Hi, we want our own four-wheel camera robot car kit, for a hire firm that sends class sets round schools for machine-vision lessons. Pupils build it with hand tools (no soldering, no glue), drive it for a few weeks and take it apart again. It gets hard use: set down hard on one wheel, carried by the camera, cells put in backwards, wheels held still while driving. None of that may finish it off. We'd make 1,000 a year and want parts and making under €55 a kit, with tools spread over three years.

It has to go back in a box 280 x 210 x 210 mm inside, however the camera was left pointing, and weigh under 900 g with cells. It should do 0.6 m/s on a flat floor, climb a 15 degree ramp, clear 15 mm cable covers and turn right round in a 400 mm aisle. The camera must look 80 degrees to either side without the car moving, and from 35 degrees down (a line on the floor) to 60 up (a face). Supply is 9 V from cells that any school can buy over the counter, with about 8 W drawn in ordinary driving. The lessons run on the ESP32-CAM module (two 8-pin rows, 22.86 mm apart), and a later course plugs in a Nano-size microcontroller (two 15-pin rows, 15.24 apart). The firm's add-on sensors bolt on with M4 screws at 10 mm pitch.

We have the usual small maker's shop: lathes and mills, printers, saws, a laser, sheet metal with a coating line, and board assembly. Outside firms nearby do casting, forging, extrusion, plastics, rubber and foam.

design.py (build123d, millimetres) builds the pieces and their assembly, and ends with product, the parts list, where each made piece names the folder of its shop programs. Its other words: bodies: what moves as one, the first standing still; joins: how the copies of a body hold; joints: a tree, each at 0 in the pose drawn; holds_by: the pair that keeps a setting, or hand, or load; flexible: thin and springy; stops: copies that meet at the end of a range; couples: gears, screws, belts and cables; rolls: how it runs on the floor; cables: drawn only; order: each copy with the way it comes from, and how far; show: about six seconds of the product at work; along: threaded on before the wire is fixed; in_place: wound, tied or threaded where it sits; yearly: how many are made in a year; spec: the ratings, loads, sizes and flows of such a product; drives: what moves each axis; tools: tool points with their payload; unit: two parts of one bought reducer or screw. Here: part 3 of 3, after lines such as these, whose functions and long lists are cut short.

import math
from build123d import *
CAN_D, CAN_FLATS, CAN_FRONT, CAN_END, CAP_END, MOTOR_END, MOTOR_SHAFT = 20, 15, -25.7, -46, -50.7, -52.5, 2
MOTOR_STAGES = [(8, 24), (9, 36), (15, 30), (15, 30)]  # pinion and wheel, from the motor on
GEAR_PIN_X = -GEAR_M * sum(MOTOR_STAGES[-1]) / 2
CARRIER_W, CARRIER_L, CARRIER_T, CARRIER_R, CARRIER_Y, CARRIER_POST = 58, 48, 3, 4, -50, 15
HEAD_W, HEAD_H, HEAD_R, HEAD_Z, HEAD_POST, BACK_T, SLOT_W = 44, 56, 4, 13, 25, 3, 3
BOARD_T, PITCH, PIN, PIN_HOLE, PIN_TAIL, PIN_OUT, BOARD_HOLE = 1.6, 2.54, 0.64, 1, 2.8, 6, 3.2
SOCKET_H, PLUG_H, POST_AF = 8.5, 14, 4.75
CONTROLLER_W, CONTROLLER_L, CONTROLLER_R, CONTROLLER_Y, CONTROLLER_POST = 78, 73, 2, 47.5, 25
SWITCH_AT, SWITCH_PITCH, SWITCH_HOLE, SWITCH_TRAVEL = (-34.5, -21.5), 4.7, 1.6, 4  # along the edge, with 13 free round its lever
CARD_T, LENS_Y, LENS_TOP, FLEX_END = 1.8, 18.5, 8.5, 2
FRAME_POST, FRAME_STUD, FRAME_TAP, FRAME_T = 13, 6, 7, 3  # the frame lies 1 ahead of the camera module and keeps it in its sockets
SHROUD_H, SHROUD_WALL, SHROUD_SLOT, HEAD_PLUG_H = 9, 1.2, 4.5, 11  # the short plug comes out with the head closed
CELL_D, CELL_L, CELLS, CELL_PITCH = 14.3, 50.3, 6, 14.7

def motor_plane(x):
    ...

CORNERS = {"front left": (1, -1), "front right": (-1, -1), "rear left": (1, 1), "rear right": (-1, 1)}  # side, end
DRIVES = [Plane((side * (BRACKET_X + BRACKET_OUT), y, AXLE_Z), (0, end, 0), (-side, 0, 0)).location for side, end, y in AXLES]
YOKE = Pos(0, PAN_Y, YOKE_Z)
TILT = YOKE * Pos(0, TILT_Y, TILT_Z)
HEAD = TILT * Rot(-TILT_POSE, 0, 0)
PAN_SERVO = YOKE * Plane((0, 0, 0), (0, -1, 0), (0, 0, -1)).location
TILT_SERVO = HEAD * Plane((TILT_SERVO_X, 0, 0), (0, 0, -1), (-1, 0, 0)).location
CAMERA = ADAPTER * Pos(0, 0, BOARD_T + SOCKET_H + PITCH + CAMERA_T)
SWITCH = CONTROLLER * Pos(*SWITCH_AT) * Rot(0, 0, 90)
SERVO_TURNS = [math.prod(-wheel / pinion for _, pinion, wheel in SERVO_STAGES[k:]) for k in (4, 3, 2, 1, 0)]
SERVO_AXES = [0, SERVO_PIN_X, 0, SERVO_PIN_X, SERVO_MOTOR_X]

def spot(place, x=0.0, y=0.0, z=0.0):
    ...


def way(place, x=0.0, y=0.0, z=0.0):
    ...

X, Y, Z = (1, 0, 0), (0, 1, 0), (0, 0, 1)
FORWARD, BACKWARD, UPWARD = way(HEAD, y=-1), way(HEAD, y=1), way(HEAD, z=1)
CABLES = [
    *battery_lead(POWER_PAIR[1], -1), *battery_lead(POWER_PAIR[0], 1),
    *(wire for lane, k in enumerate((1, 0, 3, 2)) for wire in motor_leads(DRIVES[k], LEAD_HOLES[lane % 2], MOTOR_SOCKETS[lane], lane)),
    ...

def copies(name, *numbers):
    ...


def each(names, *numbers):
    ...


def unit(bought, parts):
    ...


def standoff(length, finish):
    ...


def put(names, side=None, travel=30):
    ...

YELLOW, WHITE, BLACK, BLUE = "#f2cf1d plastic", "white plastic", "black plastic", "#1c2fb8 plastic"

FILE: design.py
GEARMOTOR = {
    "Gearbox outer half": ("ABS", YELLOW, 3.4), "Gearbox inner half": ("ABS", YELLOW, 3.1), "Gearbox ties": ("steel", "zinc steel", 0.6), "Gear pin": ("steel", "steel", 0.4),
    "Motor strap": ("PC", "clear", 0.4), "Motor can": ("steel", "zinc steel", 6.5), "Motor magnets": ("ferrite", "dark grey paint", 3.8), "Motor end cap": ("PA6", BLACK, 0.8),
    "Motor brushes": ("phosphor bronze", "copper", 0.15), "Motor armature": ("steel", "steel", 4.3), "Motor winding": ("copper", "copper", 2.6), "Motor pinion": ("acetal", WHITE, 0.05),
    "Crown gear": ("acetal", WHITE, 0.4), "Second gear": ("acetal", WHITE, 0.7), "Third gear": ("acetal", WHITE, 0.6), "Output shaft": ("acetal", WHITE, 1.6)}
SERVO = {
    "Servo top": ("PC", BLUE, 1.1), "Servo case": ("PC", BLUE, 1), "Servo lid": ("PC", BLUE, 0.5), "Servo pins": ("steel", "steel", 0.3), "Servo motor": ("steel", "zinc steel", 4.2),
    "Servo potentiometer": ("PA6", "#8fcf6a plastic", 0.6), "Servo electronics": ("FR4", "green plastic", 0.4), "Servo output": ("acetal", WHITE, 0.4), "Servo third gear": ("acetal", WHITE, 0.2),
    "Servo second gear": ("acetal", WHITE, 0.13), "Servo first gear": ("acetal", WHITE, 0.1), "Servo pinion": ("acetal", WHITE, 0.05)}
CAMERA_MODULE = {
    "Camera module": ("FR4", "#1b1b1d plastic", 4), "Camera pins": ("brass", "tin", 0.8), "Camera card socket": ("stainless steel", "nickel", 2.5), "Camera lens block": ("PC", BLACK, 0.6),
    "Camera lens": ("glass", "#a3323f plastic", 0.02), "Camera flex": ("polyimide", "#c8781e plastic", 0.05), "Camera flex socket": ("PA6", "#efe6d2 plastic", 0.2), "Camera flash": ("silicone", "#f6f0b4 plastic", 0.02)}
SERVO_TRAIN = ["Servo output", "Servo third gear", "Servo second gear", "Servo first gear", "Servo pinion"]
SERVO_CASE = [name for name in SERVO if name not in SERVO_TRAIN]
MOTOR_TRAIN = [  # name of the body, its pieces, its axis, and its turns for one of the gear before it, from the wheel back to the motor
    ("wheel", ["Output shaft", "Rim", "Tyre", "Tyre liner", "Wheel screw"], Pos(0, 0, 0), 1),
    ("third gear", ["Third gear"], Pos(GEAR_PIN_X, 0, 14), -MOTOR_STAGES[3][1] / MOTOR_STAGES[3][0]),
    ("second gear", ["Second gear"], Pos(0, 0, 10), -MOTOR_STAGES[2][1] / MOTOR_STAGES[2][0]),
    ("crown gear", ["Crown gear"], Pos(GEAR_PIN_X, 0, 8), -MOTOR_STAGES[1][1] / MOTOR_STAGES[1][0]),
    ("rotor", ["Motor pinion", "Motor armature", "Motor winding"], motor_plane(CAN_FRONT).location, -MOTOR_STAGES[0][1] / MOTOR_STAGES[0][0])]
WHEELS = list(enumerate(zip(CORNERS, DRIVES), 1))
SERVOS = [(1, "pan", "yoke", PAN_SERVO, 1), (2, "tilt", "head", TILT_SERVO, -1)]  # copy, joint, the body that carries the case, its place, turns of the output in the case
FOUR, ABOVE, BELOW, LEFT, RIGHT = (1, 2, 3, 4), Z, (0, 0, -1), X, (-1, 0, 0)

PLUG_DRAW = SHROUD_H - PITCH + 0.5  # until a plug in the head is clear of its shroud


def hinge(name, on, place):
    return {"name": name, "type": "hinge", "on": on, "moves": name, "at": list(spot(place)), "axis": list(way(place, z=1))}


def drive_steps(k, side):
    outside, inside = (side, 0, 0), (-side, 0, 0)
    return [{"group": f"drive {k}", "steps": [put(f"Motor bracket-{k}"), put(copies("Clinch nut", 2 * k - 1, 2 * k), BELOW), put(each(GEARMOTOR, k), inside),
                                              put(copies("Motor screw", 2 * k - 1, 2 * k), outside, 40), put(copies("Motor nut", 2 * k - 1, 2 * k), inside, 15)]},
            put(f"@drive {k}", BELOW)]


def wheel_steps(k, side):
    return [{"group": f"tyre {k}", "steps": [put(f"Tyre-{k}"), put(f"Tyre liner-{k}", (side, 0, 0))]},
            {"group": f"wheel {k}", "steps": [put(f"Rim-{k}"), put(f"@tyre {k}", (side, 0, 0))]},
            put(f"@wheel {k}", (side, 0, 0)), put(f"Wheel screw-{k}", (side, 0, 0))]


product = {
    "name": "Four-wheel camera robot car kit",
    "yearly": 1000,
    "pieces": {
        "Deck": {"folder": "deck", "material": "steel DC01", "finish": "#c4561a paint"},
        "Motor bracket": {"folder": "motor_bracket", "material": "steel DC01", "finish": "#22a657 paint"},
        "Rim": {"folder": "rim", "material": "PA6-GF30", "finish": YELLOW},
        "Tyre": {"folder": "tyre", "material": "rubber NR", "finish": "black rubber"},
        "Tyre liner": {"folder": "tyre_liner", "material": "foam", "finish": "grey foam"},
        "Carrier": {"folder": "carrier", "material": "acrylic", "finish": BLACK},
        "Head back plate": {"folder": "back_plate", "material": "acrylic", "finish": BLACK},
        "Camera frame": {"folder": "camera_frame", "material": "acrylic", "finish": BLACK},
        "Pan foot": {"folder": "pan_foot", "material": "PA6", "finish": BLACK},
        "Yoke left": {"folder": "yoke_left", "material": "PA6", "finish": BLACK},
        "Yoke right": {"folder": "yoke_right", "material": "PA6", "finish": BLACK},
        "Tilt platform": {"folder": "tilt_platform", "material": "PA6", "finish": BLACK},
        "Controller board": {"folder": "controller", "material": "FR4", "finish": "#d8391c plastic"},
        "Adapter board": {"folder": "adapter", "material": "FR4", "finish": BLACK},
        **unit("TT gear motor, 48:1 gearbox, 3-12 V, 250 rpm, 1 A stall, shaft on both sides", GEARMOTOR),
        **unit("hobby servo micro 9 g, 261:1 gearbox, 4.8-6 V, 0.13 N m, 0.7 A stall", SERVO),
        **unit("ESP32-CAM camera module, 1600 x 1200, Wi-Fi, 5 V 0.3 A", CAMERA_MODULE),
        **unit("servo horn, cross, 21 teeth", {"Cross horn": ("PA6", WHITE, 0.3)}),
        **unit("servo horn, single arm, 21 teeth", {"Arm horn": ("PA6", WHITE, 0.25)}),
        **unit("battery holder 6 x AA, 91 x 57 x 15.5, plus contacts set back between ribs, leads, 9 V", {"Battery holder": ("PP", BLACK, 14)}),
        "Holder contacts": {"bought": "battery holder 6 x AA, 91 x 57 x 15.5, plus contacts set back between ribs, leads, 9 V", "material": "spring steel", "finish": "nickel", "grams": 2.3, "flexible": True},
        "Grommet": {"bought": "rubber grommet for a 12 mm hole, 12 x 8, 1 mm panel", "material": "rubber", "finish": "black rubber", "grams": 0.87, "flexible": True},
        **{name: {"bought": "cable tie 2.5 x 100, nylon, 80 N", "material": "pa66", "finish": BLACK, "grams": 0.3, "flexible": True} for name in ("Deck tie", "Head tie")},
        "Cell": {"bought": "CELL AA", "finish": "#b9bcc6 paint", "grams": 23},
        **unit("socket strip, 15 ways at 2.54 mm, 8.5 mm high, tinned, 3 A", {"Nano socket": ("PBT", BLACK, 0.6), "Nano socket contacts": ("phosphor bronze", "tin", 0.15)}),
        **unit("socket strip, 8 ways at 2.54 mm, 8.5 mm high, tinned, 3 A", {"Camera socket": ("PBT", BLACK, 0.3), "Camera socket contacts": ("phosphor bronze", "tin", 0.08)}),
        **unit("pin strip, 2 x 8 ways at 2.54 mm, tinned, 3 A", {"Port header": ("PBT", BLACK, 0.35), "Port header pins": ("brass", "tin", 0.6)}),
        **unit("pin strip, 7 ways at 2.54 mm, keyed by a missing pin, tinned, 3 A", {"Signal header": ("PBT", BLACK, 0.15), "Signal header pins": ("brass", "tin", 0.23)}),
        **unit("pin strip, 2 x 4 ways at 2.54 mm, keyed by a missing pin in each row, tinned, 3 A", {"Power header": ("PBT", BLACK, 0.17), "Power header pins": ("brass", "tin", 0.23)}),
        **unit("box header, 2 x 8 ways at 2.54 mm, polarising slot, tinned, 3 A", {"Head header": ("PBT", BLACK, 1.5), "Head header pins": ("brass", "tin", 0.6)}),
        **unit("shrouded header, 3 ways at 2.54 mm, keyed for a JR plug, tinned, 3 A", {"Servo header": ("PBT", BLACK, 0.4), "Servo header pins": ("brass", "tin", 0.11)}),
        **unit("chip socket DIP-16, 7.62 mm rows", {"Logic socket": ("PBT with tinned bronze contacts", BLACK, 0.8)}),
        **unit("logic chip 74HCT157, DIP-16", {"Logic chip": ("epoxy", BLACK, 0.7), "Logic chip legs": ("copper", "tin", 0.19)}),
        **unit("screw terminal for boards, 2 poles at 5 mm, 10 A", {"Battery terminal": ("PA6", "#2450c8 plastic", 0.5), "Battery terminal clamps": ("brass", "tin", 1.2)}),
        **unit("slide switch SPDT, 12.7 x 6.9, 4 mm travel, lever 4, 3 A", {"Power switch": ("steel", "zinc steel", 1.5), "Power switch lever": ("acetal", BLACK, 0.3)}),
        **unit("JST XH board socket, 2 ways, keyed, 3 A", {"Motor socket": ("PA6 with tinned brass pins", WHITE, 0.25)}),
        **unit("JST XH plug, 2 ways, keyed, 3 A", {"Motor plug": ("PA6", WHITE, 0.2)}),
        **unit("crimp plug 1x4, 2.54 mm pitch, keyed by a blanked way, 3 A", {"Power plug": ("PBT", BLACK, 0.4)}),
        **unit("crimp plug 1x3, 2.54 mm pitch, JR type, keyed by its bevels, 3 A", {"Servo plug": ("PBT", BLACK, 0.35)}),
        **unit("crimp plug 1x7, 2.54 mm pitch, keyed by a blanked way, 3 A", {"Ribbon plug": ("PBT", BLACK, 0.8)}),
        **unit("crimp plug 2x8, 2.54 mm pitch, short housing, keyed by a rib, 3 A", {"Head plug": ("PBT", BLACK, 1.4)}),
        **unit("tact switch 6 x 6 x 5, through-hole", {"Button": ("PA6 with tinned brass pins", "tin", 0.25)}),
        **unit("USB Micro-B socket, surface-mount", {"USB socket": ("tinned steel", "nickel", 0.3)}),
        **unit("solder SAC305", {"Solder joints": ("tin solder", "tin", 0.2)}),
        "Controller standoff": standoff(CONTROLLER_POST, "nickel"), "Carrier standoff": standoff(CARRIER_POST, "nickel"), "Head spacer": standoff(HEAD_POST, "brass"),
        "Camera standoff": {"bought": f"hexagon standoff M3 x {FRAME_POST}, male-female, stud {FRAME_STUD}, {POST_AF} across flats, brass", "material": "brass", "finish": "brass", "grams": 2.1,
                            "threads": [{"male": True, "d": 3, "pitch": 0.5, "from": [0, 0, 0], "to": [0, 0, -FRAME_STUD]},
                                        {"male": False, "d": 3, "pitch": 0.5, "from": [0, 0, FRAME_POST - FRAME_TAP], "to": [0, 0, FRAME_POST]}]},
        **{name: {"bought": "ISO7045 M3x6"} for name in ("Bracket screw", "Standoff screw", "Controller screw", "Head rear screw", "Head front screw")},
        "Motor screw": {"bought": "ISO7045 M3x25"}, "Motor nut": {"bought": "ISO10511 M3"}, "Clinch nut": {"bought": "CLINCH M3"}, "Holder nut": {"bought": "ISO4032 M3"},
        "Foot screw": {"bought": "ISO7045 M2x6"}, "Foot nut": {"bought": "ISO4032 M2"},
        "Carrier screw": {"bought": "truss head screw M3 x 8, cross recess", "material": "steel", "finish": "zinc steel", "grams": 0.8,
                          "threads": [{"male": True, "d": 3, "pitch": 0.5, "from": [0, 0, 0], "to": [0, 0, -8]}]},
        "Holder screw": {"bought": "countersunk screw M3 x 6, cross recess, ISO 7046", "material": "steel", "finish": "zinc steel", "grams": 0.35,
                         "threads": [{"male": True, "d": 3, "pitch": 0.5, "from": [0, 0, -1.65], "to": [0, 0, -6]}]},
        "Platform screw": {"bought": "TAPPING 2.2x9.5"},
        "Wheel screw": {"bought": "TAPPING 2.2x6.5"}, "Cross horn screw": {"bought": "TAPPING 1.7x5"}, "Arm horn screw": {"bought": "TAPPING 1.7x5"},
        "Spline screw": {"bought": "TAPPING 2x6"}, "Ear screw": {"bought": "TAPPING 2x6.5"}, "Yoke screw": {"bought": "TAPPING 2x16"}},
    "bodies": {
        "frame": ["Deck-1"],
        "yoke": ["Yoke left-1", "Yoke right-1", *copies("Yoke screw", 1, 2), *each(SERVO_CASE, 1), "Arm horn-1", "Arm horn screw-1", "Spline screw-2", "Servo output-2"],
        "head": ["Tilt platform-1", *each(SERVO_CASE, 2), "Head back plate-1", "Camera frame-1", *each(["Head spacer", "Head rear screw", "Camera standoff", "Head front screw"], *FOUR),
                 *each(["Ear screw", "Platform screw", "Camera socket", "Camera socket contacts", "Button", "Servo header", "Servo header pins", "Servo plug"], 1, 2),
                 *each(["Adapter board", "Solder joints", "USB socket", "Head header", "Head header pins", "Head plug", "Head tie", *CAMERA_MODULE], 1)],
        "switch lever": ["Power switch lever-1"],
        **{f"{corner} {name}": each(pieces, k) for k, (corner, _) in WHEELS for name, pieces, _, _ in MOTOR_TRAIN},
        **{f"{joint} {name.lower()}": [f"{name}-{k}"] for k, joint, *_ in SERVOS for name in SERVO_TRAIN[1:]}},

    "joins": [
        *([f"Tyre-{k}", f"Rim-{k}", "press"] for k in FOUR),
        *([f"Clinch nut-{n}", f"Motor bracket-{k}", "press"] for k in FOUR for n in (2 * k - 1, 2 * k)),
        ["Head back plate-1", "Tilt platform-1", "snap"], ["Head tie-1", "Head back plate-1", "tie"], ["Deck tie-1", "Carrier-1", "tie"],
        *([name, "Controller board-1", "solder"] for name in [*copies("Nano socket contacts", 1, 2), "Power header pins-1", "Port header pins-1", "Signal header pins-1",
                                                              "Logic socket-1", "Battery terminal clamps-1", "Power switch-1", *copies("Motor socket", *FOUR)]),
        *([name, "Adapter board-1", "solder"] for name in [*each(["Camera socket contacts", "Button", "Servo header pins"], 1, 2), "Head header pins-1", "USB socket-1", "Solder joints-1"]),
        *(["Camera pins-1", name, "press"] for name in copies("Camera socket", 1, 2)),
        *([f"Motor plug-{k}", f"Motor socket-{k}", "press"] for k in FOUR),
        *([f"Power plug-{k}", "Power header pins-1", "press"] for k in (1, 2)), ["Ribbon plug-1", "Signal header pins-1", "press"],
        *([f"Servo plug-{k}", f"Servo header pins-{k}", "press"] for k in (1, 2)), ["Head plug-1", "Head header pins-1", "press"], ["Logic chip legs-1", "Logic socket-1", "press"],
        *([f"{strip}-{k}", f"{strip} {metal}-{k}", "press"] for strip, metal in (("Nano socket", "contacts"), ("Camera socket", "contacts"), ("Servo header", "pins")) for k in (1, 2)),
        ["Port header-1", "Port header pins-1", "press"],
        # the cells lie in the open tray, where the friction of its springs holds them, not their weight alone
        *([f"Cell-{k}", "Battery holder-1", "rests"] for k in range(1, CELLS + 1))],
    "joints": [
        {"name": "pan", "type": "hinge", "on": "frame", "moves": "yoke", "at": list(spot(YOKE)), "axis": list(Z), "range": [-90, 90]},
        {"name": "tilt", "type": "hinge", "on": "yoke", "moves": "head", "at": list(spot(TILT)), "axis": list(RIGHT), "range": [-50, 90]},
        {"name": "power switch", "type": "slide", "on": "frame", "moves": "switch lever", "at": list(spot(SWITCH, z=7)), "axis": list(Y), "range": [0, SWITCH_TRAVEL],
         "holds_by": ["Power switch-1", "Power switch lever-1"]},
        *(hinge(f"{corner} {name}", "frame", drive * place) for _, (corner, drive) in WHEELS for name, _, place, _ in MOTOR_TRAIN),
        *(hinge(f"{joint} {name.lower()}", body, case * Pos(x, 0, 2)) for _, joint, body, case, _ in SERVOS for name, x in zip(SERVO_TRAIN[1:], SERVO_AXES[1:]))],
    "stops": [{"joint": "power switch", "at": at, "between": ["Power switch lever-1", "Power switch-1"]} for at in (0, SWITCH_TRAVEL)],
    "couples": [
        *({"follows": f"{corner} {name}", "drive": f"{corner} {before}", "ratio": ratio, "between": [f"{pieces[0]}-{k}", f"{drivers[0]}-{k}"], "unit": True}
          for k, (corner, _) in WHEELS for (before, drivers, _, _), (name, pieces, _, ratio) in zip(MOTOR_TRAIN, MOTOR_TRAIN[1:])),
        *({"follows": f"{joint} {SERVO_TRAIN[i].lower()}", "drive": f"{joint} {SERVO_TRAIN[i - 1].lower()}" if i > 1 else joint, "unit": True,
           "ratio": SERVO_TURNS[i] / SERVO_TURNS[i - 1] * (sense if i == 1 else 1), "between": [f"{SERVO_TRAIN[i]}-{k}", f"{SERVO_TRAIN[i - 1]}-{k}"]}
          for k, joint, _, _, sense in SERVOS for i in FOUR)],
    "drives": [
        *({"joint": f"{corner} wheel", "by": [f"Gearbox outer half-{k}", f"Output shaft-{k}"], "rated": 0.04, "peak": 0.078, "speed": 1500} for k, (corner, _) in WHEELS),
        *({"joint": joint, "by": [f"Servo top-{k}", f"Servo output-{k}"], "rated": 0.043, "peak": 0.13, "speed": 500} for k, joint, *_ in SERVOS)],
    # the camera is fixed and carries nothing
    "tools": [{"on": "Camera lens-1", "at": list(spot(CAMERA, 0, LENS_Y, LENS_TOP)), "payload_kg": 0}],
    "rolls": {"along": [0, -1, 0], "wheels": [[f"{corner} wheel", f"Tyre-{k}"] for k, (corner, _) in WHEELS]},
    "cables": CABLES,
    "order": [
        put("Deck-1"), put(copies("Grommet", 1, 2), ABOVE, 10),
        put(each(["Controller standoff", "Carrier standoff"], *FOUR), ABOVE), put(copies("Standoff screw", *range(1, 9)), BELOW, 15),
        put(["Battery holder-1", "Holder contacts-1"], ABOVE, 40),
        put(copies("Holder screw", 1, 2), ABOVE), put(copies("Holder nut", 1, 2), BELOW, 15),
        *(step for k, (side, _) in enumerate(CORNERS.values(), 1) for step in drive_steps(k, side)),
        put(copies("Bracket screw", *range(1, 9)), ABOVE, 15),
        {"group": "controller", "steps": [
            put("Controller board-1"),
            *(put(each(["Nano socket", "Nano socket contacts"], k), ABOVE, 15) for k in (1, 2)),
            *(put(each(names, 1), ABOVE, 15) for names in [["Power header", "Power header pins"], ["Port header", "Port header pins"], ["Signal header", "Signal header pins"],
                                                           ["Battery terminal", "Battery terminal clamps"], ["Power switch", "Power switch lever"], ["Logic socket"], ["Logic chip", "Logic chip legs"]]),
            put(copies("Motor socket", *FOUR), ABOVE, 15)]},
        put(copies("Cell", *range(1, CELLS + 1)), ABOVE, 40),  # the holder's leads are clamped in the terminal before the cells go in
        put("@controller", ABOVE), put(copies("Controller screw", *FOUR), ABOVE, 20),
        {"group": "platform", "steps": [put("Tilt platform-1"), put(each(SERVO, 2), BACKWARD), put(copies("Ear screw", 1, 2), RIGHT, 20)]},
        {"group": "yoke", "steps": [
            put("Yoke right-1"), put("Arm horn-1", RIGHT, 15), put("Arm horn screw-1", RIGHT, 20), put(each(SERVO, 1), LEFT), put("@platform", LEFT, 45),
            put("Yoke left-1", LEFT), put(copies("Yoke screw", 1, 2), LEFT), put("Spline screw-2", RIGHT, 15)]},
        {"group": "back", "steps": [put("Head back plate-1"), put(copies("Head spacer", *FOUR), FORWARD), put(copies("Head rear screw", *FOUR), BACKWARD, 15)]},
        {"group": "head", "steps": [
            put("Adapter board-1"), put("USB socket-1", BACKWARD, 15), put(["Head header-1", "Head header pins-1"], BACKWARD, 15), put(copies("Button", 1, 2), BACKWARD, 15),
            *(put(each(["Servo header", "Servo header pins"], k), BACKWARD, 15) for k in (1, 2)),
            put("Solder joints-1", FORWARD, 10),
            *(put(each(["Camera socket", "Camera socket contacts"], k), FORWARD, 15) for k in (1, 2)), put(each(CAMERA_MODULE, 1), FORWARD)]},
        {"group": "mount", "steps": [
            put("Pan foot-1"), put("Cross horn-1", ABOVE, 15), put(copies("Cross horn screw", *FOUR), ABOVE, 20), put("Carrier-1", BELOW, 15),
            put(copies("Foot screw", 1, 2), ABOVE, 20), put(copies("Foot nut", 1, 2), BELOW, 15), put("@yoke", ABOVE), put("Spline screw-1", BELOW)]},
        put("@mount", ABOVE), put(copies("Carrier screw", *FOUR), ABOVE, 15), put("@back", FORWARD), put(copies("Platform screw", 1, 2), FORWARD),
        put("@head", FORWARD), put(copies("Camera standoff", *FOUR), FORWARD, 20), put("Camera frame-1", FORWARD), put(copies("Head front screw", *FOUR), FORWARD, 20),
        {"put": ["Head plug-1"], "path": [list(BACKWARD * PLUG_DRAW), list(way(HEAD, z=-20))]},
        {"put": copies("Servo plug", 1, 2), "path": [list(BACKWARD * PLUG_DRAW), list(way(HEAD, z=20))]},
        put([*copies("Motor plug", *FOUR), "Power plug-1", "Ribbon plug-1"], ABOVE, 20), put("Power plug-2", ABOVE, 20),
        {"put": ["Head tie-1", "Deck tie-1"], "in_place": "tied"},
        *(step for k, (side, _) in enumerate(CORNERS.values(), 1) for step in wheel_steps(k, side))],
    "show": [
        {"move": {"roll": 150}, "seconds": 1.2}, {"move": {"pan": 60, "tilt": 20}, "seconds": 1}, {"move": {"pan": -60, "tilt": 50}, "seconds": 1.4},
        {"move": {"pan": 0, "tilt": -25}, "seconds": 1}, {"move": {"roll": 300, "tilt": 0}, "seconds": 1.4}],
    "spec": {"grams": 800, "volts": 9, "watts": 8}}
